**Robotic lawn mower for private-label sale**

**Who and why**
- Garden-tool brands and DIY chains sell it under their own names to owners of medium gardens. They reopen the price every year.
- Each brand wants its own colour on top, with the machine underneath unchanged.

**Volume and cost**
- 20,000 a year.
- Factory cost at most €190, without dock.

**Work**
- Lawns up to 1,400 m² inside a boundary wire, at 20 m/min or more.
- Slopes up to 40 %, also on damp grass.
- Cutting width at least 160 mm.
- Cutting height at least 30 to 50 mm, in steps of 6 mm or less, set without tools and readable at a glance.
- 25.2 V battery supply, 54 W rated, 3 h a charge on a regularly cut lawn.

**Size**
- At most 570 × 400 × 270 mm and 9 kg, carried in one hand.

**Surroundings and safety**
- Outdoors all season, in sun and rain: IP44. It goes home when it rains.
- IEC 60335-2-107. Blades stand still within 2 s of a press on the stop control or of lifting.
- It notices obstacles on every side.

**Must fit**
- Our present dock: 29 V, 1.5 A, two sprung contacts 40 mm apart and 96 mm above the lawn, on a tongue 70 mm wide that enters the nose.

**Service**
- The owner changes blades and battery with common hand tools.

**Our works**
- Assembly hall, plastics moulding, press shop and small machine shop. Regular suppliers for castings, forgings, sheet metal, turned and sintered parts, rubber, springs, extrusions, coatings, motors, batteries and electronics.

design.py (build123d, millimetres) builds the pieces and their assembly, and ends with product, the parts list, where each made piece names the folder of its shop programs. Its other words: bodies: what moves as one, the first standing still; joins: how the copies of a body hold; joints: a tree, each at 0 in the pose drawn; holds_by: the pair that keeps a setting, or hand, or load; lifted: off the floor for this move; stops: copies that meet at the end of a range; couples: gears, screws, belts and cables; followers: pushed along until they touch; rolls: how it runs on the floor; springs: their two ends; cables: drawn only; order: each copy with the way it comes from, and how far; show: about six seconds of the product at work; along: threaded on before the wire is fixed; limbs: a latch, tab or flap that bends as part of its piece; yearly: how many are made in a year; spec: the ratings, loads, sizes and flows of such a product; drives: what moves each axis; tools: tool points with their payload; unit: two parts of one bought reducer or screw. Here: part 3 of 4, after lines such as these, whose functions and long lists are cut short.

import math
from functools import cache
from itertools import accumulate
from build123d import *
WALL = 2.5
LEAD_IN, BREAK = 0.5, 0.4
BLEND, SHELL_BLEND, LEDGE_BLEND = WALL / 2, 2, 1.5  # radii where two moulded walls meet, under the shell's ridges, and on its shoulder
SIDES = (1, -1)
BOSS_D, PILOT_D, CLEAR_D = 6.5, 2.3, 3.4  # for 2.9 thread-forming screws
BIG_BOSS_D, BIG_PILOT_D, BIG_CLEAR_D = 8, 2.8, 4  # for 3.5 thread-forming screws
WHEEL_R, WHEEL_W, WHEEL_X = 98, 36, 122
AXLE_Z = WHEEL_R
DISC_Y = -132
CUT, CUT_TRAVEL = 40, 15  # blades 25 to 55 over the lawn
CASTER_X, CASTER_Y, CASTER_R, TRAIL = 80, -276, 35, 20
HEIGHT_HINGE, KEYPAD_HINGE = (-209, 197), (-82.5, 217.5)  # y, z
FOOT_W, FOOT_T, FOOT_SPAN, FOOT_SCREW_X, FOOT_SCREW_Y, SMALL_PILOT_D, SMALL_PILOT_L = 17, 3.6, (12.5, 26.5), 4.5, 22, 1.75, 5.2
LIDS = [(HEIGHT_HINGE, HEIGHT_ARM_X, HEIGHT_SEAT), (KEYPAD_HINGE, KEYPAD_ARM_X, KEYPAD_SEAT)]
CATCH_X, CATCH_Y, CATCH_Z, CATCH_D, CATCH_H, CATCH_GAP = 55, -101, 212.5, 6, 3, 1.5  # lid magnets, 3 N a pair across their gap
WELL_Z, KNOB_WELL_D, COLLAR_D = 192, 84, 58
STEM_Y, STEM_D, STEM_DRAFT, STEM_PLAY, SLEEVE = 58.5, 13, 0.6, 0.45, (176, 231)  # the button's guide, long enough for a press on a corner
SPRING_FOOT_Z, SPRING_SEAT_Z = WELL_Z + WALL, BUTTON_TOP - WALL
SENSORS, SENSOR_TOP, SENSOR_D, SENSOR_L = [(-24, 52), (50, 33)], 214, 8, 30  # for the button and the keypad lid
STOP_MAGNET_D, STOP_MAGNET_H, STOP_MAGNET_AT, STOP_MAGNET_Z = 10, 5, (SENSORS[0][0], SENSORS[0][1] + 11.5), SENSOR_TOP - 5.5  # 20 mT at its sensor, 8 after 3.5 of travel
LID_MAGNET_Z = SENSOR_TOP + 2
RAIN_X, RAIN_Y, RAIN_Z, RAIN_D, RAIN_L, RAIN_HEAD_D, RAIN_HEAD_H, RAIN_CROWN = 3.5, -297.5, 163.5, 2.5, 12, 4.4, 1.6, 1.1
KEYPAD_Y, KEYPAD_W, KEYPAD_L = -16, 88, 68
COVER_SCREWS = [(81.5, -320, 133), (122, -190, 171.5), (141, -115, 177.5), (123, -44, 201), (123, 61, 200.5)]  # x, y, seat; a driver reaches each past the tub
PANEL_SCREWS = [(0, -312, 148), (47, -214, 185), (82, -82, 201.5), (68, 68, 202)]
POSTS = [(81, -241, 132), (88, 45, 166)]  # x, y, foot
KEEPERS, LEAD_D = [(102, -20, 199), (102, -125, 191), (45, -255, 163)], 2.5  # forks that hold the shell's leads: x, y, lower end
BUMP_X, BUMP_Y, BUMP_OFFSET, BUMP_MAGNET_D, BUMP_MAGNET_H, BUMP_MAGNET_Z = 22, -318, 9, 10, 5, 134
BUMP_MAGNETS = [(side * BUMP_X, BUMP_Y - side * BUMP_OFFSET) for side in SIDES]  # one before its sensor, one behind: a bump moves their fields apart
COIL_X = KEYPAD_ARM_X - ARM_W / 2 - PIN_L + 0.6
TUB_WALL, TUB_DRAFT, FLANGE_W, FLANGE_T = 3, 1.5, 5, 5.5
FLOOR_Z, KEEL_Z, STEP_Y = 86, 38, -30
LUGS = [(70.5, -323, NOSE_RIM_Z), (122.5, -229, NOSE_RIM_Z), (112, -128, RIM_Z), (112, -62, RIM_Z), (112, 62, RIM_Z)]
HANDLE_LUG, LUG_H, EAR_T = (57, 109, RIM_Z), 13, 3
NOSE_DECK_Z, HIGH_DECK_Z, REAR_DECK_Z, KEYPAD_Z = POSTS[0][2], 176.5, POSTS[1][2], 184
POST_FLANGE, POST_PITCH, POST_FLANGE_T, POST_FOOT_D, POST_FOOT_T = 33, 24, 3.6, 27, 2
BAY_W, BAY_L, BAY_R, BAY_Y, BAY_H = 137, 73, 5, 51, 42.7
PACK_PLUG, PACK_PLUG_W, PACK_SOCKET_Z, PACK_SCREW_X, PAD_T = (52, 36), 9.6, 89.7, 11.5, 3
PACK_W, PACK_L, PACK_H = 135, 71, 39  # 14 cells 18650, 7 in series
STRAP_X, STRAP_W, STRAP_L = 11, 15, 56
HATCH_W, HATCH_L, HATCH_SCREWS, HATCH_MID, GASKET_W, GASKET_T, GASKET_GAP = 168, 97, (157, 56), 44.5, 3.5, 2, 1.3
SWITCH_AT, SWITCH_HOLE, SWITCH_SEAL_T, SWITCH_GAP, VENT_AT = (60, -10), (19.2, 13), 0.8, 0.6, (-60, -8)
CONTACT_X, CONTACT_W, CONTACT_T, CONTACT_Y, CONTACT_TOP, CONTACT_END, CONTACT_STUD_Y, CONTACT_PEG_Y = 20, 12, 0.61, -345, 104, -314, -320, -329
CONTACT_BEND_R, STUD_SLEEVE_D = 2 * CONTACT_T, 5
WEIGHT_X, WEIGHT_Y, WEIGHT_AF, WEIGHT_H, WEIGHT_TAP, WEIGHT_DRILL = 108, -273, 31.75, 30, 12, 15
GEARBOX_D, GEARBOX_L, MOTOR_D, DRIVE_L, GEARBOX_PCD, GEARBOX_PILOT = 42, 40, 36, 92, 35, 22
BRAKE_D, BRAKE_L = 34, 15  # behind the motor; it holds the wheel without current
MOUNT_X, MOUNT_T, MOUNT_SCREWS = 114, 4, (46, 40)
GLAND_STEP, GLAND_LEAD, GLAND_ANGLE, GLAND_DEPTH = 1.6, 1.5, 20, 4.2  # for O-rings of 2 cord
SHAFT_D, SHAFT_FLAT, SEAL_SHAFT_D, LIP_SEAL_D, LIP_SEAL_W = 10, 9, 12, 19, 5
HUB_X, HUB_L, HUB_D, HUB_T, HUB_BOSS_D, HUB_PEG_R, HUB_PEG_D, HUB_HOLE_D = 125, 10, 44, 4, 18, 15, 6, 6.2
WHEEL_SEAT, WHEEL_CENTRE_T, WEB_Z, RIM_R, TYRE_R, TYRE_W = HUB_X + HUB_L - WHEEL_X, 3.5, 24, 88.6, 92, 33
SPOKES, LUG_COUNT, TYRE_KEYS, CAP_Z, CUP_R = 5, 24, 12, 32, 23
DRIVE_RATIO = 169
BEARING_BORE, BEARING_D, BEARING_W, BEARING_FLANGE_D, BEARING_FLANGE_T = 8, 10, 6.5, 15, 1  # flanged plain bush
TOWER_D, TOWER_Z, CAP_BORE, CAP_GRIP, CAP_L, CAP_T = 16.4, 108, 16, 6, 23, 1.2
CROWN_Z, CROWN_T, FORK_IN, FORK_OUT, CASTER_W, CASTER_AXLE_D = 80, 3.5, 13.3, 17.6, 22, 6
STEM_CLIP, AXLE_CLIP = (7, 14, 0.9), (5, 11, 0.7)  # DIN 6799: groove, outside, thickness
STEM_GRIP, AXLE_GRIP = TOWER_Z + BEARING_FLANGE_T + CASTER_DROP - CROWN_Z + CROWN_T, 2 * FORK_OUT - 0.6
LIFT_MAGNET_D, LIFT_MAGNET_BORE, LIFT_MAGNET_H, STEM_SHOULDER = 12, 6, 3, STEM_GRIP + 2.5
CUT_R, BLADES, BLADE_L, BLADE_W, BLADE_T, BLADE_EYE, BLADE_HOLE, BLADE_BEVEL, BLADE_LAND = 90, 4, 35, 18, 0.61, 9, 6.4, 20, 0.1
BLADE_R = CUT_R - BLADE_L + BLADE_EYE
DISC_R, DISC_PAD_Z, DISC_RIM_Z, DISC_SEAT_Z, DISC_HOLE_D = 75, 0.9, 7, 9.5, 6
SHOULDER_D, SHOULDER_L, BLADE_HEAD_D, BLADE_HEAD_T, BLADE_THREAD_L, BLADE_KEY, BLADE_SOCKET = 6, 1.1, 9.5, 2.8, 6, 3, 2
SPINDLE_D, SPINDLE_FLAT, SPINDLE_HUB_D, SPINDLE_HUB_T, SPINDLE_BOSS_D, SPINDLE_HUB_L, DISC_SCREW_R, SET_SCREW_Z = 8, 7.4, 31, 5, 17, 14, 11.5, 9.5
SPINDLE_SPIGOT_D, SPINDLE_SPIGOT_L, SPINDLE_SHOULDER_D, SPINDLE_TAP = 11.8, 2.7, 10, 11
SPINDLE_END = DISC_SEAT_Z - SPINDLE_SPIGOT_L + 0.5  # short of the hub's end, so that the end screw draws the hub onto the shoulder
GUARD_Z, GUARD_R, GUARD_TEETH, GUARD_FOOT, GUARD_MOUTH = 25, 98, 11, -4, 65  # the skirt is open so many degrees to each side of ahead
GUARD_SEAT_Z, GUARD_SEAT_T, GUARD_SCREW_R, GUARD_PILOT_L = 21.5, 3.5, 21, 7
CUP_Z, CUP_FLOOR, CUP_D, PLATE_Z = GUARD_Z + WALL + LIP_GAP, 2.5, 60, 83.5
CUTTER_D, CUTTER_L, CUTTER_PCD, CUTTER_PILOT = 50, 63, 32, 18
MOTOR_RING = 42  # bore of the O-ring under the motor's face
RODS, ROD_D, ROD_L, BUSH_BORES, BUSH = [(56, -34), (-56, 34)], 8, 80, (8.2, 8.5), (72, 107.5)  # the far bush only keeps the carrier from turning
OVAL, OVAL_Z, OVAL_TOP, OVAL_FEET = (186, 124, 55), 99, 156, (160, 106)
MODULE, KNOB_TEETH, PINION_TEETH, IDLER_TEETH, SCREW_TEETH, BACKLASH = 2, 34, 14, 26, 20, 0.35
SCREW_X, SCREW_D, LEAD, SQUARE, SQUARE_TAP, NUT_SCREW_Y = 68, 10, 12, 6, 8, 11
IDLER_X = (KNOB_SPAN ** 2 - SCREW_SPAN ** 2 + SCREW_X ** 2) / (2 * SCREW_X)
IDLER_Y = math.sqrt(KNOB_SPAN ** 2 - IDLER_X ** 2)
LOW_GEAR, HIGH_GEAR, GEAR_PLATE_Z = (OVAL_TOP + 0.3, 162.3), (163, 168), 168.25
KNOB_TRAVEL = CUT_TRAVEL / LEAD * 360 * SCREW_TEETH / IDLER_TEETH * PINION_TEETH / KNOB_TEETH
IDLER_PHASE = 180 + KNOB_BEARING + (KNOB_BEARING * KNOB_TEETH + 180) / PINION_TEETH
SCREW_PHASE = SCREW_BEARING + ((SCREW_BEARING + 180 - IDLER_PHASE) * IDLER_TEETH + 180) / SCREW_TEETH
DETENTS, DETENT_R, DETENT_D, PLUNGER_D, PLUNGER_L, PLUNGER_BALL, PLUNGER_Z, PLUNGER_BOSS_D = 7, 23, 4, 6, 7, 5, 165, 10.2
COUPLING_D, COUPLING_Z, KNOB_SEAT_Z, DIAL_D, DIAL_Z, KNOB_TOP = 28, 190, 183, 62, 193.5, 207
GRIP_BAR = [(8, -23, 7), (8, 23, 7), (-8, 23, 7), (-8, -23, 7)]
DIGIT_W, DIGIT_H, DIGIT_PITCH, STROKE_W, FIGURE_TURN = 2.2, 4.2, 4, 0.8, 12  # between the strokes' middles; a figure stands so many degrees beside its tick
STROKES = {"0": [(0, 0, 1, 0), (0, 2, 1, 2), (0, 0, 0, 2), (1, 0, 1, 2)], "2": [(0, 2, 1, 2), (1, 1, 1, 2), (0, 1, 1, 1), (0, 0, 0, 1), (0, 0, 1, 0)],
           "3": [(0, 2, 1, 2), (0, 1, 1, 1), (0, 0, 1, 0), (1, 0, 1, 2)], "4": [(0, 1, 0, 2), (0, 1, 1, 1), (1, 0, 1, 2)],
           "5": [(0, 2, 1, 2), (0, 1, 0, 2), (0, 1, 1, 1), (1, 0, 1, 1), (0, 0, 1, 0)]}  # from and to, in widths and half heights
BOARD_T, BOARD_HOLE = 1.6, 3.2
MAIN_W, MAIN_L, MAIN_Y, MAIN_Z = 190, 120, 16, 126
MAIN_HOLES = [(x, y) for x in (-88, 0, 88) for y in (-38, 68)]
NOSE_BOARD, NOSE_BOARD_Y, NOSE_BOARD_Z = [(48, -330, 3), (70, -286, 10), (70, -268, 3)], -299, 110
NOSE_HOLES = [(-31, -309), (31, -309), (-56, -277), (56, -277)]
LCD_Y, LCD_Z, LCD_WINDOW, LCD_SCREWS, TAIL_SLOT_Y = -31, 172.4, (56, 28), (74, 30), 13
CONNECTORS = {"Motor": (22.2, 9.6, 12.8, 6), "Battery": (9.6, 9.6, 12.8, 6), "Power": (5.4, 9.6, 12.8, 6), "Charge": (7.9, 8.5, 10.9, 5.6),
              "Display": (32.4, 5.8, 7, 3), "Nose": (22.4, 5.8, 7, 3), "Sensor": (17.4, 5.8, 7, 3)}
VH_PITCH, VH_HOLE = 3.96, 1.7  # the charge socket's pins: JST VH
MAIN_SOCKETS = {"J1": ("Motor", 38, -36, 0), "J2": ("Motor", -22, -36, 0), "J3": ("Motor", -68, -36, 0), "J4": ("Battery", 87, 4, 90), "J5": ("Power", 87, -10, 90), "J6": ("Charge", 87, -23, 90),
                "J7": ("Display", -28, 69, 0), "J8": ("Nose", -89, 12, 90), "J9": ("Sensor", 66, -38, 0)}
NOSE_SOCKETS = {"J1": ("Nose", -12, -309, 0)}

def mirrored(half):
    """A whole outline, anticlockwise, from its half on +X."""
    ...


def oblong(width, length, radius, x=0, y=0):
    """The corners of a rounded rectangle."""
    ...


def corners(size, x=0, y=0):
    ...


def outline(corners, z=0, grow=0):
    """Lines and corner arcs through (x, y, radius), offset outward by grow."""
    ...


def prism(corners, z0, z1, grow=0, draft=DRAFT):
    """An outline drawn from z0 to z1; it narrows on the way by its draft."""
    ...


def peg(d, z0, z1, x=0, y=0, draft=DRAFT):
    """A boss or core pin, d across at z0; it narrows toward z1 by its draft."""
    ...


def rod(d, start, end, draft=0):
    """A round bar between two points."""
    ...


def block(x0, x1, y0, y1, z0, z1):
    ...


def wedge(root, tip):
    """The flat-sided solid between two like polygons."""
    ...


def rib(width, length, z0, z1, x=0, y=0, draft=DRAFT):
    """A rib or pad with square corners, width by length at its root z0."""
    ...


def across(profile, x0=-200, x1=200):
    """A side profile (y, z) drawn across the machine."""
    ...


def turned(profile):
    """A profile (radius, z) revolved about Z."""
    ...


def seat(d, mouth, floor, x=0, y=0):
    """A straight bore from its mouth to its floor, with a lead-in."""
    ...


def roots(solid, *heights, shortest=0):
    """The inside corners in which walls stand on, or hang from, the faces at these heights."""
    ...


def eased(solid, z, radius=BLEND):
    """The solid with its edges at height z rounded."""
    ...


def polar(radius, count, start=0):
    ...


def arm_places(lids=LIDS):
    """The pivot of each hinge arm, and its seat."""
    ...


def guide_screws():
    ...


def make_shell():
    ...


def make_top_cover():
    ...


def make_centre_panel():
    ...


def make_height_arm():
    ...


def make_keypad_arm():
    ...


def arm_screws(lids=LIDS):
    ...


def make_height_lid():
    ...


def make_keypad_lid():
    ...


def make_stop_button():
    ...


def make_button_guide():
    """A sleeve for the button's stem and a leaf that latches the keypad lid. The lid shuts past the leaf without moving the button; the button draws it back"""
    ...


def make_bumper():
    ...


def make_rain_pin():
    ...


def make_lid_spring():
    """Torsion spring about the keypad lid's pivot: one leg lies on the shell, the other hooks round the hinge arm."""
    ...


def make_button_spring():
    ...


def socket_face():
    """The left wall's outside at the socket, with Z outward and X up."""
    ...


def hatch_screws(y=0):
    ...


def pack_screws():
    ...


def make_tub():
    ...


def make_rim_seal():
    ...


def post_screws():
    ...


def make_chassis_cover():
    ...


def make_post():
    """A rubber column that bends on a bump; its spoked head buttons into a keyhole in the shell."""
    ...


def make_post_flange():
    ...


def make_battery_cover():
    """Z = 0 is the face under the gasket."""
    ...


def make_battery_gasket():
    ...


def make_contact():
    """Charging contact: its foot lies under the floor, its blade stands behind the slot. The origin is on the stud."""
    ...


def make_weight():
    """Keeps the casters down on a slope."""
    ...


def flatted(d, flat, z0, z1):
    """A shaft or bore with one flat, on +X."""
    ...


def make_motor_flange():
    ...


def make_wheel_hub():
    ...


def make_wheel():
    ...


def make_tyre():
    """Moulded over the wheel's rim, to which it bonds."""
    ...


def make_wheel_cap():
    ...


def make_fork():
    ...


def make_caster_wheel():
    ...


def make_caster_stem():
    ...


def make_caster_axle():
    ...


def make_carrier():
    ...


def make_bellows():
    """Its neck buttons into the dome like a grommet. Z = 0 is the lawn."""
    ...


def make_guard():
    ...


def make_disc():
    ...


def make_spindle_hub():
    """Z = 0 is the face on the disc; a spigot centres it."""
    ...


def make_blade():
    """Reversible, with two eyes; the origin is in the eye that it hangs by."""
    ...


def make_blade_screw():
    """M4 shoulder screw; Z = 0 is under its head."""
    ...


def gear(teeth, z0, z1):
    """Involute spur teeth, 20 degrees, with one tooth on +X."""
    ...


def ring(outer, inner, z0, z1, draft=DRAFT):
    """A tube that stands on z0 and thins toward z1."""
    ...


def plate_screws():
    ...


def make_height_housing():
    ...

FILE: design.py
def make_knob_gear():
    low, high = HIGH_GEAR
    web = high - WALL
    with BuildPart() as wheel:
        add(gear(KNOB_TEETH, low, high))
        add(peg(MODULE * KNOB_TEETH - 10, low, web), mode=Mode.SUBTRACT)
        add([ring(17.4, 12.3, web, OVAL_TOP, 0.6), ring(COUPLING_D + 0.15, COUPLING_D - 5.4, high, COUPLING_Z, 0.6), peg(7.6, high, KNOB_SEAT_Z)])
        fillet(roots(wheel.part, web, high), BLEND)
        with PolarLocations(COUPLING_D / 2 - 1, 3, -90, 180, endpoint=True):  # the knob fits one way only
            add(rib(6, 2.9, COUPLING_Z, COUPLING_Z - 6), mode=Mode.SUBTRACT)
        add([peg(BIG_PILOT_D + 0.1, KNOB_SEAT_Z, high, draft=0.6), seat(12.2, OVAL_TOP, OVAL_TOP + LEAD_IN)], mode=Mode.SUBTRACT)
        with PolarLocations(DETENT_R, DETENTS, 180 - KNOB_TRAVEL, 2 * KNOB_TRAVEL, endpoint=True):
            Hole(DETENT_D / 2, high)
        # two ribs meet the plunger's boss at the ends of the knob's travel, so the hand's force stays out of the gears
        for side in SIDES:
            with Locations(Rot(0, 0, side * (180 - KNOB_TRAVEL))):
                add(rib(22, 2, web, low, 18.3, -side * (PLUNGER_BOSS_D / 2 + 1.04), 0))
    return wheel.part


def make_idler():
    with BuildPart() as idler:
        add([gear(IDLER_TEETH, *LOW_GEAR), gear(PINION_TEETH, LOW_GEAR[1], HIGH_GEAR[1])])
        add(peg(14, OVAL_TOP, LOW_GEAR[0], draft=0))
        add(ring(MODULE * IDLER_TEETH - 10, 14, LOW_GEAR[0], LOW_GEAR[1] - WALL), mode=Mode.SUBTRACT)
        add(ring(18, 13.4, HIGH_GEAR[1], LOW_GEAR[1]), mode=Mode.SUBTRACT)
        add(seat(8.3, OVAL_TOP, GEAR_PLATE_Z), mode=Mode.SUBTRACT)
    return idler.part


def make_screw_gear():
    low, high = LOW_GEAR
    with BuildPart() as wheel:
        add(gear(SCREW_TEETH, low, high))
        add(ring(MODULE * SCREW_TEETH - 10, 13.5, high, low + WALL) - [block(-20, 20, -1, 1, low, high), block(-1, 1, -20, 20, low, high)], mode=Mode.SUBTRACT)
        add(block(-SQUARE / 2 + 0.02, SQUARE / 2 - 0.02, -SQUARE / 2 + 0.02, SQUARE / 2 - 0.02, low, high), mode=Mode.SUBTRACT)
    return wheel.part


def make_gear_plate():
    with BuildPart() as plate:
        add(prism(oblong(2 * IDLER_X + 11, 2 * IDLER_Y + 11, 5), GEAR_PLATE_Z, GEAR_PLATE_Z + WALL))
        add(peg(COUPLING_D + 2 * GLAND_STEP - 0.1, GEAR_PLATE_Z + 1, HIGH_DECK_Z - WALL - 0.1))  # pushes the O-ring into the cover's gland
        add(peg(COUPLING_D + 2 * BLEND + 0.3, GEAR_PLATE_Z, GEAR_PLATE_Z + BLEND, draft=45), mode=Mode.SUBTRACT)  # clears the blend at the coupling's root
        add([peg(COUPLING_D + 0.8, GEAR_PLATE_Z, HIGH_DECK_Z, draft=2.5), *(peg(CLEAR_D, GEAR_PLATE_Z, HIGH_DECK_Z, x, y, 0) for x, y in plate_screws())], mode=Mode.SUBTRACT)
    return plate.part


def dial_figure(number, z):
    """The strokes of a two-digit number, sunk from z; its head points to -X."""
    return [rib((v1 - v0) * DIGIT_H / 2 + STROKE_W, (u1 - u0) * DIGIT_W + STROKE_W, z, z - 0.5, (2 - v0 - v1) * DIGIT_H / 4, (k - 0.5) * DIGIT_PITCH + (u0 + u1 - 1) * DIGIT_W / 2)
            for k, digit in enumerate(str(number)) for u0, v0, u1, v1 in STROKES[digit]]


def make_knob():
    top = DIAL_Z + WALL
    with BuildPart() as knob:
        add(peg(DIAL_D, DIAL_Z, top))
        add(prism(GRIP_BAR, top, KNOB_TOP, draft=4))
        fillet(knob.edges().group_by(Axis.Z)[-1], 2)
        fillet(roots(knob.part, top), BLEND)
        add(eased(prism(GRIP_BAR, DIAL_Z, KNOB_TOP - WALL, -2.2, 4), KNOB_TOP - WALL), mode=Mode.SUBTRACT)
        add(peg(12.4, KNOB_TOP - 1, KNOB_SEAT_Z))
        add([rib(COUPLING_D / 2, 2.9, DIAL_Z + 1, COUPLING_Z - 5, COUPLING_D / 4), rib(3.3, COUPLING_D, KNOB_TOP - 1, COUPLING_Z - 5)])  # three dogs for the coupling's slots
        add([peg(8, KNOB_TOP, KNOB_SEAT_Z + WALL), peg(BIG_CLEAR_D, KNOB_SEAT_Z, KNOB_TOP, draft=0)], mode=Mode.SUBTRACT)
        with PolarLocations(DIAL_D / 2 - 3.5, DETENTS, 90 - KNOB_TRAVEL, 2 * KNOB_TRAVEL, endpoint=True):  # a tick for each 5 of height
            add(rib(5, 1.2, top, top - 0.5), mode=Mode.SUBTRACT)
        # the height beside each tick, filled with white paint and read from behind the mower
        add([Rot(0, 0, 90 - KNOB_TRAVEL + 2 * KNOB_TRAVEL * k / (DETENTS - 1) + FIGURE_TURN) * Pos(DIAL_D / 2 - 3.7, 0) * stroke
             for k in range(DETENTS) for stroke in dial_figure(CUT - CUT_TRAVEL + 2 * CUT_TRAVEL * k // (DETENTS - 1), top)], mode=Mode.SUBTRACT)
    return knob.part


# ======== Boards: bare, about their middles

def bare_board(edge, holes, y):
    with BuildPart() as board:
        with BuildSketch():
            add(Face(outline([(at[0], at[1] - y, at[2]) for at in edge])))
            with Locations([(at[0], at[1] - y) for at in holes]):
                Circle(BOARD_HOLE / 2, mode=Mode.SUBTRACT)
        extrude(amount=BOARD_T, dir=(0, 0, 1))
    return board.part


def make_main_board():
    _, x, y, _ = MAIN_SOCKETS["J6"]
    with BuildPart() as board:
        add(bare_board(oblong(MAIN_W, MAIN_L, 3, y=MAIN_Y), MAIN_HOLES, MAIN_Y))
        with Locations((x, y - MAIN_Y, BOARD_T)), GridLocations(0, VH_PITCH, 1, 2):
            Hole(VH_HOLE / 2)
    return board.part


def make_nose_board():
    return bare_board(mirrored(NOSE_BOARD), NOSE_HOLES, NOSE_BOARD_Y)


# ======== Bought parts

def solid_of(*bodies, less=()):
    with BuildPart() as part:
        add(list(bodies))
        if less:
            add(list(less), mode=Mode.SUBTRACT)
    return part.part


def tube(outer, inner, z0, z1):
    return solid_of(ring(outer, inner, z0, z1, 0))


def nosed(d, root, tip):
    """A shaft with a chamfer at its tip."""
    return turned([(0, root), (d / 2, root), (d / 2, tip - math.copysign(BREAK, tip - root)), (d / 2 - BREAK, tip), (0, tip)])


def cross_recess(d, top):
    return [block(-a, a, -b, b, top - 0.4 * d, top) for a, b in ((0.45 * d, 0.1 * d), (0.1 * d, 0.45 * d))]


def tapping_screw(d, length):
    r, high = 0.95 * d, 0.83 * d
    return solid_of(turned([(0, -length), (0.1 * d, -length), (d / 2, 0.8 * d - length), (d / 2, 0), (r, 0), (r, 0.55 * high), (0.65 * r, high), (0, high)]), less=cross_recess(d, high))


def pan_screw(d, length):
    r, high = {3: (2.8, 2.4), 4: (4, 3.1), 5: (4.75, 3.7)}[d]  # ISO 7045
    return solid_of(turned([(0, -length), (0.38 * d, -length), (d / 2, 0.12 * d - length), (d / 2, 0), (r, 0), (r, 0.45 * high), (0.6 * r, high), (0, high)]), less=cross_recess(d, high))


def hexagon(flats, z0, z1):
    return Solid.extrude(Face(Wire.make_polygon([(x, y, z0) for x, y in polar(flats / math.sqrt(3), 6)])), (0, 0, z1 - z0))


def e_clip(groove, outer, thick):
    return solid_of(ring(outer, groove, 0, thick, 0), less=[block(0, outer, -0.42 * groove, 0.42 * groove, 0, thick)])


def o_ring(bore, cord):
    return solid_of(Solid.make_torus((bore + cord) / 2, cord / 2))


def make_gearmotor_case():
    return solid_of(peg(GEARBOX_D, -GEARBOX_L, 0, draft=0), peg(MOTOR_D, -DRIVE_L, -GEARBOX_L, draft=0), peg(BRAKE_D, -DRIVE_L - BRAKE_L, -DRIVE_L, draft=0), peg(GEARBOX_PILOT, 0, 2, draft=0),
                    less=[peg(SEAL_SHAFT_D + 0.06, -24, 2, draft=0), peg(20.1, -30, -24, draft=0), *(peg(4, -9, 0, x, y, 0) for x, y in polar(GEARBOX_PCD / 2, 4))])


def make_gearmotor_shaft():
    step, end = HUB_X - MOUNT_X, WHEEL_X + WHEEL_SEAT + WHEEL_CENTRE_T - MOUNT_X - 0.3
    return solid_of(peg(20, -29.95, -24.05, draft=0), nosed(SEAL_SHAFT_D, -25, step), flatted(SHAFT_D, SHAFT_FLAT, step, end) & nosed(SHAFT_D, 0, end), nosed(8, end, end + 13))


def make_blade_motor():
    face = CUP_Z + CUP_FLOOR
    return solid_of(peg(CUTTER_D, face, face + CUTTER_L, draft=0), peg(CUTTER_PILOT, face - 2, face, draft=0),
                    less=[peg(SPINDLE_SHOULDER_D + 0.06, face - 2, face + 58, draft=0), peg(26.1, face + 14, face + 50, draft=0), *(peg(4, face, face + 9, x, y, 0) for x, y in polar(CUTTER_PCD / 2, 4, 45))])


def make_blade_rotor():
    face, shoulder = CUP_Z + CUP_FLOOR, DISC_SEAT_Z + SPINDLE_HUB_L
    return solid_of(flatted(SPINDLE_D, SPINDLE_FLAT, SPINDLE_END, shoulder) & nosed(SPINDLE_D, shoulder, SPINDLE_END), peg(SPINDLE_SHOULDER_D, shoulder, face + 57, draft=0),
                    peg(26, face + 14.05, face + 49.95, draft=0), less=[peg(4, SPINDLE_END, SPINDLE_END + SPINDLE_TAP, draft=0)])


def make_stem_bush():
    """Z = 0 is under its flange."""
    bore, r, flange = BEARING_BORE / 2, BEARING_D / 2, BEARING_FLANGE_D / 2
    return solid_of(turned([(bore, -BEARING_W), (r - BREAK, -BEARING_W), (r, BREAK - BEARING_W), (r, 0), (flange, 0), (flange, BEARING_FLANGE_T), (bore + 0.3, BEARING_FLANGE_T), (bore, BEARING_FLANGE_T - 0.3)]))


def make_lift_screw():
    floor, half, top = FLOOR_Z + TUB_WALL, SQUARE / 2, LOW_GEAR[1] - 0.1
    return solid_of(nosed(6, floor + 7, floor + 0.5), peg(SCREW_D, floor + 7, OVAL_TOP - WALL - 0.2, draft=0), peg(8.5, OVAL_TOP - WALL - 0.2, LOW_GEAR[0], draft=0),
                    block(-half, half, -half, half, LOW_GEAR[0], top - LEAD_IN), rib(SQUARE, SQUARE, top - LEAD_IN, top, draft=45), less=[peg(3, LOW_GEAR[1] - SQUARE_TAP, top, draft=0)])


def make_lift_nut():
    return solid_of(prism(oblong(18, 2 * NUT_SCREW_Y + 8, 6), 0, 3, draft=0), peg(14, -12, 0, draft=0), less=[peg(SCREW_D + 0.1, -12, 3, draft=0), *(peg(CLEAR_D, 0, 3, 0, side * NUT_SCREW_Y, 0) for side in SIDES)])


def make_plunger():
    return solid_of(peg(PLUNGER_D, -PLUNGER_L, -1, draft=0), peg(PLUNGER_D + 0.5, -1, 0, draft=0), less=[peg(PLUNGER_BALL + 0.1, 0.6 - PLUNGER_L, -0.25, draft=0), peg(PLUNGER_BALL - 0.15, -0.25, 0, draft=0)])


def make_battery():
    """Its plug stands on top, and finds the socket as the pack goes in; a webbing loop underneath pulls it out."""
    x, y, tip = PACK_PLUG[0], PACK_PLUG[1] - BAY_Y, PACK_H + 13
    with BuildPart() as pack:
        add(prism(oblong(PACK_W, PACK_L, 4), 0, PACK_H, draft=0))
        fillet(pack.edges().group_by(Axis.Z)[0] + pack.edges().group_by(Axis.Z)[-1], 3)
        add([rib(PACK_PLUG_W, PACK_PLUG_W, PACK_H, tip, x, y, 0), rib(PACK_PLUG_W, PACK_PLUG_W, tip, tip + 1.5, x, y, 45)])
        add(rib(STRAP_W, STRAP_L, 0, -2.4, STRAP_X, draft=0) - rib(STRAP_W, STRAP_L - 1.2, 0, -1.8, STRAP_X, draft=0))
    return pack.part


def make_pack_socket():
    """Z = 0 is under its ears."""
    low, mouth = KEEL_Z + BAY_H + TUB_WALL - PACK_SOCKET_Z, PACK_PLUG_W + 0.1
    return solid_of(rib(14, 14, low, 7, draft=0), prism(oblong(2 * PACK_SCREW_X + 8, 10, 3), 0, WALL, draft=0),
                    less=[rib(mouth, mouth, low, 4.5, draft=0), rib(mouth + 2, mouth + 2, low, low + 1, draft=45), *(peg(BIG_CLEAR_D, 0, WALL, side * PACK_SCREW_X, 0, 0) for side in SIDES)])


def make_switch():
    """A sprung wing at each end catches behind the panel."""
    grip = TUB_WALL + SWITCH_GAP
    wings = [wedge(*([(side * x, y, z) for x, z in ((9, -grip), (10.3, -grip), (9.5, -9), (9, -9))] for y in (-2, 2))) for side in SIDES]
    return solid_of(block(-10.5, 10.5, -7.5, 7.5, 0, 2), block(-9.5, 9.5, -6.35, 6.35, -11, 0), *wings,
                    across([(-5, 2), (5, 2), (5, 3), (-5, 5)], -8.3, 8.3), *(block(side * 3.1, side * 3.9, -2.4, 2.4, -17.1, -11) for side in SIDES))


def make_keypad():
    keys = [(x, y) for x in (-30, -15, 0, 15, 30) for y in (8, 21) if (x, y) != (15, 8)]
    return solid_of(prism(oblong(KEYPAD_W, KEYPAD_L, 4), 0, 0.9, draft=0), *(prism(oblong(11, 9, 2, x, y), 0.9, 1.4, draft=0) for x, y in keys), peg(3, 0.9, 1.2, 15, 8, 0),
                    less=[prism(oblong(*LCD_WINDOW, 1.5, y=LCD_Y - KEYPAD_Y), 0.7, 0.9, draft=0)])


def make_display():
    return solid_of(prism(oblong(LCD_SCREWS[0] + 7, LCD_SCREWS[1] + 7, 2), 0, BOARD_T, draft=0), block(-31, 31, -17, 17, BOARD_T, KEYPAD_Z - WALL - LCD_Z - 0.2), less=[peg(BOARD_HOLE, 0, BOARD_T, x, y, 0) for x, y in corners(LCD_SCREWS)])


def make_stop_sensor():
    return solid_of(nosed(SENSOR_D, -SENSOR_L, 0))


def make_deck_socket():
    return solid_of(turned([(0, -15), (2.5, -15), (2.5, -12), (5, -12), (5, 0), (6.5, 0), (6.5, 3), (4, 3), (4, -4), (0, -4)]))


def make_deck_plug():
    """Angled; Z = 0 is the end of its threaded ring."""
    return solid_of(turned([(0, 0), (3.6, 0), (4, 0.4), (4, 6.5), (5, 6.5), (5, 11), (6.25, 11), (6.25, 23.5), (4.5, 25.25), (0, 25.25)]), rod(11, (0, 0, 19), (24, 0, 19)))


def make_ring_terminal():
    return solid_of(peg(5.7, 0, 0.75, draft=0), block(0, 7, -1.5, 1.5, 0, 0.75), rod(4.3, (5, 0, 2.15), (15, 0, 2.15)), less=[peg(BOARD_HOLE, 0, 1, draft=0)])


def connector_socket(kind):
    length, width, high, _ = CONNECTORS[kind]
    return solid_of(block(-length / 2, length / 2, -width / 2, width / 2, 0, high), less=[block(0.8 - length / 2, length / 2 - 0.8, 0.8 - width / 2, width / 2 - 0.8, 2, high), block(-1, 1, 0, width, high - 4, high)])


def connector_plug(kind):
    """Its rib keys it to the socket's slot."""
    length, width, high, over = CONNECTORS[kind]
    return solid_of(block(0.8 - length / 2, length / 2 - 0.8, 0.8 - width / 2, width / 2 - 0.8, 2, high), block(-length / 2, length / 2, -width / 2, width / 2, high, high + over), block(-0.9, 0.9, 0, width / 2, high - 3.8, high))


# ======== Assembly

FLIP = Rot(180, 0, 0)

def axle(side, x):
    """A place on the drive axle, with Z outward."""
    return Plane((side * x, 0, AXLE_Z), x_dir=(0, side, 0), z_dir=(side, 0, 0)).location


def on_disc(z=0):
    return Pos(0, DISC_Y, CUT + z)


def blade_place(k, z=0):
    return on_disc(z) * Rot(0, 0, 360 * k / BLADES) * Pos(BLADE_R, 0)


def caster(side, y=0, z=0):
    return Pos(side * CASTER_X, CASTER_Y + y, z)


def socket_places(kind):
    return [Pos(x, y, z + BOARD_T) * Rot(0, 0, turn) for sockets, z in ((MAIN_SOCKETS, MAIN_Z), (NOSE_SOCKETS, NOSE_BOARD_Z)) for k, x, y, turn in sockets.values() if k == kind]


if __name__ == "__main__":
    tiny, small, big = tapping_screw(2.2, 8), tapping_screw(2.9, 9.5), tapping_screw(3.5, 13)
    stop_magnet, bump_magnet, catch = (solid_of(peg(d, 0, high, draft=0)) for d, high in ((STOP_MAGNET_D, STOP_MAGNET_H), (BUMP_MAGNET_D, BUMP_MAGNET_H), (CATCH_D, CATCH_H)))
    height_arm, keypad_arm, sensor, bush = make_height_arm(), make_keypad_arm(), make_stop_sensor(), make_stem_bush()
    tower_cap = solid_of(peg(CAP_BORE + 2 * CAP_T, 0, CAP_L + CAP_T, draft=0), less=[peg(CAP_BORE, 0, CAP_L, draft=0)])
    rain_pin, post, post_flange, contact, weight = make_rain_pin(), make_post(), make_post_flange(), make_contact(), make_weight()
    case, shaft, motor_flange, wheel_hub, wheel, tyre, cap = make_gearmotor_case(), make_gearmotor_shaft(), make_motor_flange(), make_wheel_hub(), make_wheel(), make_tyre(), make_wheel_cap()
    fork, caster_wheel, stem, caster_axle, blade, blade_screw = make_fork(), make_caster_wheel(), make_caster_stem(), make_caster_axle(), make_blade(), make_blade_screw()
    lift_magnet, stud_sleeve, terminal = tube(LIFT_MAGNET_D, LIFT_MAGNET_BORE, 0, LIFT_MAGNET_H), tube(STUD_SLEEVE_D, 3.2, 0, TUB_WALL), make_ring_terminal()
    m3_washer, m4_washer = tube(7, 3.2, 0, 0.5), tube(9, 4.3, 0, 0.8)
    lock_nut = solid_of(hexagon(13, 0, 6.8), peg(12.2, 6.8, 9.2, draft=20), less=[peg(8, 0, 9.2, draft=0)])
    stud_nut, sensor_nut, socket_nut = (solid_of(hexagon(flats, 0, high), less=[peg(d, 0, high, draft=0)]) for d, flats, high in ((3, 5.5, 2.4), (SENSOR_D, 13, 4), (10, 12, 2.5)))
    stud_lock_nut = solid_of(hexagon(5.5, 0, 2.4), peg(5.2, 2.4, 4, draft=14), less=[peg(3, 0, 4, draft=0)])
    m3x12, m4x8, m4x10, m4x12, m5x12 = pan_screw(3, 12), pan_screw(4, 8), pan_screw(4, 10), pan_screw(4, 12), pan_screw(5, 12)
    guide_rod = solid_of(turned([(0, 0), (3.2, 0), (ROD_D / 2, 0.8), (ROD_D / 2, ROD_L - 0.8), (3.2, ROD_L), (0, ROD_L)]))
    sockets, plugs = {kind: connector_socket(kind) for kind in CONNECTORS}, {kind: connector_plug(kind) for kind in CONNECTORS}
    floor, wheel_face = FLOOR_Z + TUB_WALL, WHEEL_X + WHEEL_SEAT + WHEEL_CENTRE_T
    sideways = Rot(0, -90, 0)
    assembly = Compound(children=[
        Location() * make_tub(),  # Tub-1
        Location() * make_rim_seal(),  # Rim seal-1
        Location() * make_chassis_cover(),  # Chassis cover-1
        *[Pos(x, y, z + EAR_T) * big for x, y, z in mirrored([*LUGS, HANDLE_LUG])],  # Rim screw
        *[Pos(at) * post for at in mirrored(POSTS)],  # Post
        *[Pos(at) * post_flange for at in mirrored(POSTS)],  # Post flange
        *[Pos(x, y, z + POST_FLANGE_T) * small for x, y, z in post_screws()],  # Post screw
        *[Pos(side * WEIGHT_X, WEIGHT_Y, floor) * Rot(0, 0, 30) * weight for side in SIDES],  # Front weight
        *[Pos(side * WEIGHT_X, WEIGHT_Y, FLOOR_Z) * FLIP * m5x12 for side in SIDES],  # Weight screw
        Pos(0, BAY_Y, KEEL_Z - GASKET_GAP + 3) * make_battery(),  # Battery-1
        Pos(0, BAY_Y, KEEL_Z + BAY_H) * solid_of(block(-20, 20, -7.5, 7.5, -PAD_T, 0)),  # Battery pad-1
        Pos(*PACK_PLUG, PACK_SOCKET_Z) * make_pack_socket(),  # Pack socket-1
        *[Pos(x, y, PACK_SOCKET_Z + WALL) * small for x, y in pack_screws()],  # Pack socket screw
        Pos(0, BAY_Y, KEEL_Z - GASKET_GAP) * make_battery_gasket(),  # Battery gasket-1
        Pos(0, BAY_Y, KEEL_Z - GASKET_GAP) * make_battery_cover(),  # Battery cover-1
        *[Pos(x, y, KEEL_Z - GASKET_GAP - WALL) * FLIP * big for x, y in hatch_screws(BAY_Y)],  # Battery screw
        Pos(*SWITCH_AT, KEEL_Z - SWITCH_GAP) * FLIP * make_switch(),  # Main switch-1
        Pos(*SWITCH_AT, KEEL_Z) * solid_of(rib(21.6, 15.6, 0, -SWITCH_SEAL_T, draft=0), less=[rib(19, 12.7, 0, -SWITCH_SEAL_T, draft=0)]),  # Switch gasket-1
        Pos(*VENT_AT, KEEL_Z + TUB_WALL) * solid_of(peg(12, 0, 0.5, draft=0)),  # Vent-1
        *[Pos(side * CONTACT_X, CONTACT_STUD_Y, FLOOR_Z) * contact for side in SIDES],  # Charging contact
        *[Pos(side * CONTACT_X, CONTACT_STUD_Y, FLOOR_Z - CONTACT_T) * FLIP * m3x12 for side in SIDES],  # Contact stud
        *[Pos(side * CONTACT_X, CONTACT_STUD_Y, FLOOR_Z) * stud_sleeve for side in SIDES],  # Stud sleeve
        *[Pos(side * CONTACT_X, CONTACT_STUD_Y, floor) * m3_washer for side in SIDES],  # Stud washer
        *[Pos(side * CONTACT_X, CONTACT_STUD_Y, floor + 0.5) * stud_nut for side in SIDES],  # Contact nut
        *[Pos(side * CONTACT_X, CONTACT_STUD_Y, floor + 2.9) * Rot(0, 0, 90) * terminal for side in SIDES],  # Ring terminal
        *[Pos(side * CONTACT_X, CONTACT_STUD_Y, floor + 3.65) * stud_lock_nut for side in SIDES],  # Terminal nut
        Pos(0, MAIN_Y, MAIN_Z) * make_main_board(),  # Main board-1
        *[Pos(x, y, MAIN_Z + BOARD_T) * small for x, y in MAIN_HOLES],  # Main board screw
        Pos(0, NOSE_BOARD_Y, NOSE_BOARD_Z) * make_nose_board(),  # Nose board-1
        *[Pos(x, y, NOSE_BOARD_Z + BOARD_T) * small for x, y in NOSE_HOLES],  # Nose board screw
        *[place * sockets["Motor"] for place in socket_places("Motor")],  # Motor socket
        *[place * plugs["Motor"] for place in socket_places("Motor")],  # Motor plug
        *[place * sockets["Battery"] for place in socket_places("Battery")],  # Battery socket
        *[place * plugs["Battery"] for place in socket_places("Battery")],  # Battery plug
        *[place * sockets["Power"] for place in socket_places("Power")],  # Power socket
        *[place * plugs["Power"] for place in socket_places("Power")],  # Power plug
        *[place * sockets["Charge"] for place in socket_places("Charge")],  # Charge socket
        *[place * plugs["Charge"] for place in socket_places("Charge")],  # Charge plug
        *[place * sockets["Display"] for place in socket_places("Display")],  # Display socket
        *[place * plugs["Display"] for place in socket_places("Display")],  # Display plug
        *[place * sockets["Nose"] for place in socket_places("Nose")],  # Nose socket
        *[place * plugs["Nose"] for place in socket_places("Nose")],  # Nose plug
        *[place * sockets["Sensor"] for place in socket_places("Sensor")],  # Sensor socket
        *[place * plugs["Sensor"] for place in socket_places("Sensor")],  # Sensor plug
        Pos(0, KEYPAD_Y, KEYPAD_Z) * make_keypad(),  # Keypad-1
        Pos(0, LCD_Y, LCD_Z) * make_display(),  # Display-1
        *[Pos(x, y, LCD_Z) * FLIP * small for x, y in corners(LCD_SCREWS, 0, LCD_Y)],  # Display screw
        socket_face().location * make_deck_socket(),  # Deck socket-1
        socket_face().offset(-TUB_WALL - 2.5).location * socket_nut,  # Deck socket nut-1
        socket_face().offset(-3.5).location * make_deck_plug(),  # Deck plug-1
        *[axle(side, MOUNT_X) * case for side in SIDES],  # Gearmotor
        *[axle(side, MOUNT_X) * shaft for side in SIDES],  # Gearmotor shaft
        *[axle(side, MOUNT_X) * motor_flange for side in SIDES],  # Motor flange
        *[axle(side, MOUNT_X - GLAND_DEPTH + 1.25) * o_ring(GEARBOX_D, 2) for side in SIDES],  # Gearbox O-ring
        *[axle(side, MOUNT_X + MOUNT_T) * tube(LIP_SEAL_D, SEAL_SHAFT_D, 0, LIP_SEAL_W) for side in SIDES],  # Shaft seal
        *[axle(side, MOUNT_X + MOUNT_T) * Pos(at) * m4x10 for side in SIDES for at in polar(GEARBOX_PCD / 2, 4)],  # Gearbox screw
        *[axle(side, MOUNT_X + MOUNT_T) * Pos(at) * big for side in SIDES for at in corners(MOUNT_SCREWS)],  # Flange screw
        *[axle(side, HUB_X) * wheel_hub for side in SIDES],  # Wheel hub
        *[axle(side, WHEEL_X) * wheel for side in SIDES],  # Wheel
        *[axle(side, WHEEL_X) * tyre for side in SIDES],  # Tyre
        *[axle(side, wheel_face) * tube(16, 8.4, 0, 1.6) for side in SIDES],  # Wheel washer
        *[axle(side, wheel_face + 1.6) * lock_nut for side in SIDES],  # Wheel nut
        *[axle(side, WHEEL_X + CAP_Z) * cap for side in SIDES],  # Wheel cap
        *[caster(side) * fork for side in SIDES],  # Caster fork
        *[caster(side, z=CROWN_Z - CROWN_T) * stem for side in SIDES],  # Caster stem
        *[caster(side, z=CROWN_Z - CROWN_T + STEM_GRIP) * e_clip(*STEM_CLIP) for side in SIDES],  # Stem clip
        *[caster(side, z=CROWN_Z - CROWN_T + STEM_SHOULDER) * lift_magnet for side in SIDES],  # Lift magnet
        *[place * bush for side in SIDES for place in (caster(side, z=FLOOR_Z) * FLIP, caster(side, z=TOWER_Z))],  # Stem bush
        *[caster(side, z=TOWER_Z - CAP_GRIP) * tower_cap for side in SIDES],  # Tower cap
        *[caster(side, TRAIL, CASTER_R) * sideways * caster_wheel for side in SIDES],  # Caster wheel
        *[caster(side, TRAIL, CASTER_R) * sideways * Pos(0, 0, -AXLE_GRIP / 2) * caster_axle for side in SIDES],  # Caster axle
        *[caster(side, TRAIL, CASTER_R) * sideways * Pos(0, 0, AXLE_GRIP / 2) * e_clip(*AXLE_CLIP) for side in SIDES],  # Axle clip
        *[Pos(x, DISC_Y + y, floor) * guide_rod for x, y in RODS],  # Guide rod
        on_disc() * make_carrier(),  # Carrier-1
        on_disc() * make_blade_motor(),  # Blade motor-1
        on_disc() * make_blade_rotor(),  # Blade rotor-1
        on_disc(CUP_Z + CUP_FLOOR - 0.75) * o_ring(MOTOR_RING, 2),  # Motor O-ring-1
        *[on_disc(GUARD_Z + WALL) * Pos(at) * FLIP * m4_washer for at in polar(CUTTER_PCD / 2, 4, 45)],  # Motor washer
        *[on_disc(GUARD_Z + WALL - 0.8) * Pos(at) * FLIP * m4x12 for at in polar(CUTTER_PCD / 2, 4, 45)],  # Motor screw
        Pos(0, DISC_Y) * make_bellows(),  # Bellows-1
        on_disc() * make_guard(),  # Guard-1
        *[on_disc(GUARD_SEAT_Z - GUARD_SEAT_T) * Pos(at) * FLIP * small for at in polar(GUARD_SCREW_R, 4)],  # Guard screw
        on_disc(DISC_SEAT_Z) * make_spindle_hub(),  # Spindle hub-1
        on_disc(DISC_SEAT_Z + SET_SCREW_Z) * Pos(SPINDLE_FLAT - SPINDLE_D / 2 + 5, 0) * Rot(0, 90, 0) * solid_of(turned([(0, -5), (1.55, -5), (2, -4.5), (2, 0), (0, 0)]), less=[hexagon(2, -2, 0)]),  # Set screw-1
        on_disc() * make_disc(),  # Disc-1
        *[on_disc(DISC_SEAT_Z - WALL) * Pos(at) * FLIP * m4x8 for at in polar(DISC_SCREW_R, 3, 60)],  # Disc screw
        on_disc(DISC_SEAT_Z - SPINDLE_SPIGOT_L) * FLIP * tube(12, 4.3, 0, 1),  # End washer-1
        on_disc(DISC_SEAT_Z - SPINDLE_SPIGOT_L - 1) * FLIP * m4x10,  # End screw-1
        *[blade_place(k, DISC_PAD_Z) * FLIP * tube(5, 4, -BLADE_THREAD_L, 0) for k in range(BLADES)],  # Blade insert
        *[blade_place(k) * blade for k in range(BLADES)],  # Blade
        *[blade_place(k, DISC_PAD_Z - SHOULDER_L) * FLIP * blade_screw for k in range(BLADES)],  # Blade screw
        Pos(SCREW_X, DISC_Y) * Rot(0, 0, SCREW_PHASE) * make_lift_screw(),  # Lift screw-1
        on_disc(PLATE_Z + WALL) * Pos(SCREW_X, 0) * make_lift_nut(),  # Lift nut-1
        *[on_disc(PLATE_Z + WALL + 3) * Pos(SCREW_X, side * NUT_SCREW_Y) * small for side in SIDES],  # Nut screw
        Pos(0, DISC_Y) * make_height_housing(),  # Height housing-1
        *[Pos(x, y, OVAL_Z + 3) * big for x, y in corners(OVAL_FEET, 0, DISC_Y)],  # Housing screw
        Pos(-DETENT_R, DISC_Y, PLUNGER_Z) * make_plunger(),  # Detent-1
        Pos(-DETENT_R, DISC_Y, HIGH_GEAR[1] - WALL - math.sqrt(PLUNGER_BALL ** 2 - DETENT_D ** 2) / 2) * solid_of(Solid.make_sphere(PLUNGER_BALL / 2)),  # Detent ball-1
        Pos(SCREW_X, DISC_Y) * Rot(0, 0, SCREW_PHASE) * make_screw_gear(),  # Screw gear-1
        Pos(SCREW_X, DISC_Y, LOW_GEAR[1]) * m3_washer,  # Gear washer-1
        Pos(SCREW_X, DISC_Y, LOW_GEAR[1] + 0.5) * pan_screw(3, 6),  # Gear screw-1
        Pos(IDLER_X, DISC_Y + IDLER_Y) * Rot(0, 0, IDLER_PHASE) * make_idler(),  # Idler-1
        Pos(0, DISC_Y) * make_knob_gear(),  # Knob gear-1
        Pos(0, DISC_Y) * make_gear_plate(),  # Gear plate-1
        *[Pos(x, DISC_Y + y, GEAR_PLATE_Z + WALL) * small for x, y in plate_screws()],  # Plate screw
        Pos(0, DISC_Y, HIGH_DECK_Z - WALL + 1.1) * o_ring(COUPLING_D, 2),  # Coupling O-ring-1
        Pos(0, DISC_Y) * make_knob(),  # Height knob-1
        Pos(0, DISC_Y, KNOB_SEAT_Z + WALL) * big,  # Knob screw-1
        Location() * make_shell(),  # Shell-1
        Location() * make_top_cover(),  # Top cover-1
        *[Pos(x, y, z - WALL) * FLIP * small for x, y, z in mirrored(COVER_SCREWS)],  # Cover screw
        Location() * make_centre_panel(),  # Centre panel-1
        *[Pos(x, y, z - WALL) * FLIP * small for x, y, z in mirrored(PANEL_SCREWS)],  # Panel screw
        *[Pos(side * RAIN_X, RAIN_Y, RAIN_Z) * rain_pin for side in SIDES],  # Rain pin
        Location() * make_bumper(),  # Bumper-1
        *[Pos(x, y, BUMP_MAGNET_Z) * bump_magnet for x, y in BUMP_MAGNETS],  # Bump magnet
        Location() * make_height_lid(),  # Height lid-1
        *[Pos(at) * catch for at in (*mirrored([(CATCH_X, CATCH_Y, CATCH_Z + CATCH_GAP)]), (*SENSORS[1], LID_MAGNET_Z))],  # Lid magnet
        *[Pos(side * CATCH_X, CATCH_Y, CATCH_Z - CATCH_H) * catch for side in SIDES],  # Catch magnet
        Location() * make_keypad_lid(),  # Keypad lid-1
        *[Pos(x, y, z) * height_arm for x, y, z, _ in arm_places(LIDS[:1])],  # Height arm
        *[Pos(x, y, z) * keypad_arm for x, y, z, _ in arm_places(LIDS[1:])],  # Keypad arm
        *[Pos(x, y, z - FOOT_T) * FLIP * tiny for x, y, z in arm_screws()],  # Arm screw
        Pos(COIL_X, *KEYPAD_HINGE) * make_lid_spring(),  # Lid spring-1
        Location() * make_stop_button(),  # Stop button-1
        Pos(*STOP_MAGNET_AT, STOP_MAGNET_Z) * stop_magnet,  # Stop magnet-1
        *[Pos(x, y, SENSOR_TOP) * sensor for x, y in SENSORS],  # Stop sensor
        *[Pos(x, y, z) * sensor_nut for x, y in SENSORS for z in (WELL_Z - WALL - 4, WELL_Z)],  # Sensor nut
        Location() * make_button_guide(),  # Button guide-1
        *[Pos(x, y, WELL_Z + WALL) * small for x, y in guide_screws()],  # Guide screw
        Pos(0, STEM_Y, SPRING_FOOT_Z) * make_button_spring(),  # Button spring-1
    ])


# ======== Product

X, Y, Z, UP, DOWN = [1, 0, 0], [0, 1, 0], [0, 0, 1], [0, 0, 1], [0, 0, -1]
HANDS = {"left": 1, "right": -1}
DARK, BLACK, SILVER = "#35373b plastic", "#1c1c1e plastic", "#c6c6c8 paint"


def copies(name, count, first=1):
    return [f"{name}-{k}" for k in range(first, first + count)]


def made(name, material, finish, **more):
    return {name: {"folder": name.lower().replace(" ", "_"), "material": material, "finish": finish, **more}}


def bought(what, *names, **more):
    return {name: {"bought": what, **more} for name in names}


def tapped(d, pitch, places, z0, z1):
    return [{"male": False, "d": d, "pitch": pitch, "from": [x, y, z0], "to": [x, y, z1]} for x, y in places]


def put(what, way=UP, travel=60, **more):
    return {"put": [what] if isinstance(what, str) else what, "from": way, "travel": travel, **more}


def group(name, first, *steps):
    return {"group": name, "steps": [{"put": [first]}, *steps]}


def hinge(name, on, at, axis, **more):
    return {"name": name, "type": "hinge", "on": on, "moves": name, "at": list(at), "axis": axis, **more}


def plug_top(sockets, ref, dx=0, dy=0):
    kind, x, y, _ = sockets[ref]
    return ["chassis", [x + dx, y + dy, (MAIN_Z if sockets is MAIN_SOCKETS else NOSE_BOARD_Z) + BOARD_T + sum(CONNECTORS[kind][2:])], DOWN]


def deck_gland(dx=0, dy=0):
    """Where a cable enters the shell's plug."""
    return ["chassis", list(socket_face().from_local_coords((24, -dy, 15.5 + dx))), DOWN]


def kept(k, up, way=-1):
    """A cable in one of the shell's keepers."""
    x, y, z = KEEPERS[k]
    return ["shell", [x, y, z + up], [0, way, 0]]


def lead(d, colour, *points):
    """A cable; a bare point lies on the chassis."""
    return {"d": d, "finish": f"{colour} rubber", "through": [p if isinstance(p[0], str) else ["chassis", list(p)] for p in points]}


def caster_steps(k):
    return [put(f"Stem bush-{2 * k - 1}", DOWN, 20), put(f"Stem bush-{2 * k}", UP, 30),
            group(f"caster {k}", f"Caster fork-{k}", put(f"Caster stem-{k}", DOWN, 100), put(f"Caster wheel-{k}", DOWN, 70), put(f"Caster axle-{k}", X, 50), put(f"Axle clip-{k}", DOWN, 20)),
            put(f"@caster {k}", DOWN, 90), put(f"Stem clip-{k}", [-1, 0, 0], 14), put(f"Lift magnet-{k}", UP, 20), put(f"Tower cap-{k}", UP, 30)]


def drive_steps(k, side):
    out, into = [side, 0, 0], [-side, 0, 0]
    return [group(f"drive {k}", f"Motor flange-{k}", put(f"Shaft seal-{k}", out, 12), put([f"Gearmotor-{k}", f"Gearmotor shaft-{k}"], into, 50), put(copies("Gearbox screw", 4, 4 * k - 3), out, 20), put(f"Gearbox O-ring-{k}", into, 115)),
            put(f"@drive {k}", out, 125), put(copies("Flange screw", 4, 4 * k - 3), out, 20)]


def wheel_steps(k, side):
    out = [side, 0, 0]
    return [put(f"Wheel hub-{k}", out, 35), group(f"wheel {k}", f"Wheel-{k}", put(f"Tyre-{k}", [-side, 0, 0], 45)), put(f"@wheel {k}", out, 45),
            put(f"Wheel washer-{k}", out, 25), put(f"Wheel nut-{k}", out, 25), put(f"Wheel cap-{k}", out, 15)]


def connector_names(sockets, part):
    """The copy's name for each reference on a board; the main board's are counted first."""
    before = [] if sockets is MAIN_SOCKETS else [entry[0] for entry in MAIN_SOCKETS.values()]
    kinds = [entry[0] for entry in sockets.values()]
    return [f"{kind} {part}-{(before + kinds[:k + 1]).count(kind)}" for k, kind in enumerate(kinds)]


GEARMOTOR = f"brushless motor {MOTOR_D} mm, 24 V 15 W, Hall sensors, with {GEARBOX_D} mm planetary gear {DRIVE_RATIO}:1, 36 rpm, 3 N m, and spring-applied brake, 0.025 N m on the motor's shaft, released with 24 V 5 W, held off with 12 V"
BLADE_MOTOR = f"brushless motor {CUTTER_D} mm, 24 V 37 W, 3500 rpm, 0.1 N m, Hall sensors, two ball bearings, stepped shaft with flat and M4 end"
LEAD_SCREW = f"lead screw {SCREW_D} x {LEAD} with flange nut, ends machined"
PLUNGER = f"ball plunger {PLUNGER_D} x {PLUNGER_L}, smooth with collar, 6 to 12 N"
ROCKER = "rocker switch 21 x 15, cut-out 19.2 x 13, IP65 with panel gasket, 1-pole, 10 A"
DECK_SOCKET = "circular connector M8 A, 6 pins, panel, front mount, with sealing ring, 30 V, 1.5 A"
CONNECTOR_TYPES = {"Motor": "Mini-Fit 10-way, 9 A", "Battery": "Mini-Fit 4-way, 9 A", "Power": "Mini-Fit 2-way, 9 A", "Charge": "VH 2-way, 10 A",
                   "Display": "XH 12-way, 3 A", "Nose": "XH 8-way, 3 A", "Sensor": "XH 6-way, 3 A"}
NUT_SEAT = WHEEL_X + WHEEL_SEAT + WHEEL_CENTRE_T - MOUNT_X
FLOOR_TOP = FLOOR_Z + TUB_WALL
SOCKET_OUT = list(socket_face().z_dir)

product = {
    "name": "Robotic lawn mower",
    "yearly": 20000,
    "pieces": {
        **made("Shell", "ASA", DARK), **made("Top cover", "ASA", SILVER), **made("Centre panel", "ASA", "#404349 plastic"), **made("Height lid", "PC", "#28303c plastic"),
        **made("Keypad lid", "ASA", SILVER), **made("Stop button", "ASA", "#e0282c plastic"), **made("Bumper", "TPE", "#2a2b2d plastic"), **made("Rain pin", "brass C260", "nickel"),
        **made("Height arm", "PA6-GF30", BLACK), **made("Keypad arm", "PA6-GF30", BLACK), **made("Button guide", "acetal (POM)", BLACK),
        **made("Lid spring", "stainless spring steel 301", "stainless steel", flexible=True), **made("Button spring", "stainless steel 304", "stainless steel"),
        **made("Tub", "PC-ABS", BLACK), **made("Chassis cover", "PC-ABS", BLACK), **made("Rim seal", "silicone", "white silicone"),
        **made("Post", "rubber EPDM", "black rubber"), **made("Post flange", "PP-GF30", BLACK), **made("Battery cover", "PC-ABS", BLACK), **made("Battery gasket", "foam", "black foam"),
        **made("Charging contact", "phosphor bronze", "nickel"), **made("Front weight", "mild steel S235", "zinc steel"),
        **made("Motor flange", "PA6-GF30", BLACK), **made("Wheel hub", "sintered stainless steel", "stainless steel"), **made("Wheel", "PP", "#2b2c30 plastic"), **made("Tyre", "TPE", "#303236 plastic"), **made("Wheel cap", "PP", "#2b2c30 plastic"),
        **made("Caster fork", "PA6-GF30", BLACK), **made("Caster wheel", "PA6", DARK), **made("Caster stem", "stainless steel 304", "stainless steel"), **made("Caster axle", "stainless steel 304", "stainless steel"),
        **made("Carrier", "PA6-GF30", BLACK), **made("Bellows", "rubber EPDM", "black rubber"), **made("Guard", "PP", BLACK), **made("Disc", "PA6-GF30", "#8c8f92 plastic"), **made("Spindle hub", "aluminium 6061-T6", "aluminium"),
        **made("Blade", "stainless steel 420", "stainless steel"), **made("Blade screw", "stainless steel 304", "stainless steel"),
        **made("Height housing", "ABS", BLACK), **made("Knob gear", "acetal (POM)", BLACK), **made("Idler", "PA6", BLACK), **made("Screw gear", "acetal (POM)", BLACK), **made("Gear plate", "ABS", BLACK), **made("Height knob", "ABS", DARK),
        **made("Main board", "FR4", "green"), **made("Nose board", "FR4", "green"),
        **bought(GEARMOTOR, "Gearmotor", material="steel", finish="zinc steel", grams=600, threads=tapped(4, 0.7, polar(GEARBOX_PCD / 2, 4), 0, -9)),
        **bought(GEARMOTOR, "Gearmotor shaft", material="steel", finish="stainless steel", grams=55, threads=[{"male": True, "d": 8, "pitch": 1.25, "from": [0, 0, NUT_SEAT], "to": [0, 0, NUT_SEAT + 12.7]}]),
        **bought(BLADE_MOTOR, "Blade motor", material="steel", finish="zinc steel", grams=400, threads=tapped(4, 0.7, polar(CUTTER_PCD / 2, 4, 45), CUP_Z + CUP_FLOOR, CUP_Z + CUP_FLOOR + 9)),
        **bought(BLADE_MOTOR, "Blade rotor", material="steel", finish="stainless steel", grams=150, threads=tapped(4, 0.7, [(0, 0)], SPINDLE_END, SPINDLE_END + SPINDLE_TAP)),
        **bought(LEAD_SCREW, "Lift screw", material="stainless steel", finish="stainless steel", grams=38, threads=tapped(3, 0.5, [(0, 0)], LOW_GEAR[1] - 0.1, LOW_GEAR[1] - SQUARE_TAP)),
        **bought(LEAD_SCREW, "Lift nut", material="acetal (POM)", finish="white plastic", grams=3),
        **bought(PLUNGER, "Detent", "Detent ball", material="stainless steel", finish="stainless steel", grams=0.3),
        **bought("lithium-ion battery pack 7S2P, 25.2 V 5.2 Ah, with protection board, fuse, thermistor, pull strap and blind-mate plug", "Battery", material="plastic", finish="#2a5db0 plastic", grams=740),
        **bought("membrane keypad, nine keys, with lamp, clear window and flat tail", "Keypad", material="PET", finish=BLACK, grams=8),
        **bought("LCD module 128 x 64, I2C, 3.3 V 0.1 W, with a socket for the keypad's tail and a 300 mm lead", "Display", material="glass", finish="#8fa083 plastic", grams=35),
        **bought(f"Hall switch in a threaded barrel M8 x {SENSOR_L}, open collector, on at 12 mT, off at 8 mT, 5 V", "Stop sensor", material="brass, nickel plated", finish="nickel", grams=8,
                 threads=[{"male": True, "d": SENSOR_D, "pitch": 1, "from": [0, 0, -SENSOR_L], "to": [0, 0, 0]}]),
        **bought(DECK_SOCKET, "Deck socket", material="brass, nickel plated", finish="nickel", grams=6.3, threads=[{"male": True, "d": 10, "pitch": 0.75, "from": [0, 0, -12], "to": [0, 0, 0]}, *tapped(8, 1, [(0, 0)], -4, 3)]),
        **bought(DECK_SOCKET, "Deck socket nut", material="brass, nickel plated", finish="nickel", grams=1, threads=tapped(10, 0.75, [(0, 0)], 0, 2.5)),
        **bought("circular cable plug M8 A, 6 pins, angled, 30 V, 1.5 A", "Deck plug", material="pa66", finish=BLACK, grams=6, threads=[{"male": True, "d": 8, "pitch": 1, "from": [0, 0, 0], "to": [0, 0, 6.5]}]),
        **bought("blind-mate connector 4-way, 9 A, floating panel socket", "Pack socket", material="PA6", finish=BLACK, grams=5),
        **bought(f"self-adhesive foam pad 40 x 15 x {PAD_T}", "Battery pad", material="foam", finish="black foam", grams=0.2),
        **bought(f"rubber end cap {CAP_BORE} x {CAP_L}", "Tower cap", material="rubber", finish="black rubber", grams=1.5),
        **bought(ROCKER, "Main switch", material="PA6", finish=BLACK, grams=4), **bought(ROCKER, "Switch gasket", material="silicone", finish="black rubber", grams=0.1),
        **bought("adhesive vent membrane 12 mm", "Vent", material="PET", finish="white plastic", grams=0.1),
        **bought("ring tongue lug for an M3 stud, 0.75 mm2, crimped", "Ring terminal", material="copper, tinned", finish="tin", grams=0.5),
        **bought(f"rotary shaft seal {SEAL_SHAFT_D} x {LIP_SEAL_D} x {LIP_SEAL_W}, type A, nbr", "Shaft seal", material="rubber NBR", finish="black rubber", grams=2),
        **{f"{kind} {part}": {"bought": f"connector {what}, {part}", "material": "PA6", "finish": "#f0ecdc plastic", "grams": 2} for kind, what in CONNECTOR_TYPES.items() for part in ("socket", "plug")},
        **bought("flanged plain bush 8 x 10 x 7.5, flange 15, plastic", "Stem bush", material="filled pa6 with solid lubricant", finish="dark grey plastic", grams=0.45),
        **bought("ring magnet 12 x 6 x 3, magnetised along, neodymium", "Lift magnet", material="neodymium", finish="nickel", grams=1.91),
        **bought(f"brass round spacer M3 x {TUB_WALL}, plain, outside {STUD_SLEEVE_D}", "Stud sleeve", material="brass, nickel plated", finish="nickel", grams=0.3),
        **bought("large or penny washer ISO7093 M4, 12 x 1, zinc steel", "End washer", material="mild steel", finish="zinc steel", grams=0.77),
        **bought(f"ISO2338 {ROD_D}x{ROD_L}", "Guide rod", finish="stainless steel"),
        **bought(f"ORING {GEARBOX_D}x2", "Gearbox O-ring"), **bought(f"ORING {COUPLING_D}x2", "Coupling O-ring"), **bought(f"ORING {MOTOR_RING}x2", "Motor O-ring"), **bought("INSERT M4x6", "Blade insert"),
        **bought("MAGNET 10x5", "Bump magnet", "Stop magnet"), **bought("MAGNET 6x3", "Lid magnet", "Catch magnet"),
        **{name: {"bought": size, "finish": "stainless steel"} for size, names in {
            "TAPPING 2.9x9.5": ("Post screw", "Main board screw", "Nose board screw", "Display screw", "Nut screw", "Plate screw", "Cover screw", "Panel screw", "Pack socket screw", "Guard screw", "Guide screw"),
            "TAPPING 2.2x8": ("Arm screw",), "TAPPING 3.5x13": ("Rim screw", "Battery screw", "Flange screw", "Housing screw", "Knob screw"),
            "ISO7045 M3x6": ("Gear screw",), "ISO7089 M3": ("Gear washer", "Stud washer"), "ISO7045 M3x12": ("Contact stud",), "ISO7045 M4x8": ("Disc screw",),
            "ISO7045 M4x10": ("Gearbox screw", "End screw"), "ISO7045 M4x12": ("Motor screw",), "ISO7089 M4": ("Motor washer",), "ISO7045 M5x12": ("Weight screw",),
            "ISO4026 M4x5": ("Set screw",), "ISO4032 M3": ("Contact nut",), "ISO10511 M3": ("Terminal nut",), "ISO4035 M8x1": ("Sensor nut",),
            "ISO7040 M8": ("Wheel nut",), "ISO7089 M8": ("Wheel washer",), f"DIN6799 {STEM_CLIP[0]}": ("Stem clip",), f"DIN6799 {AXLE_CLIP[0]}": ("Axle clip",)}.items() for name in names},
    },
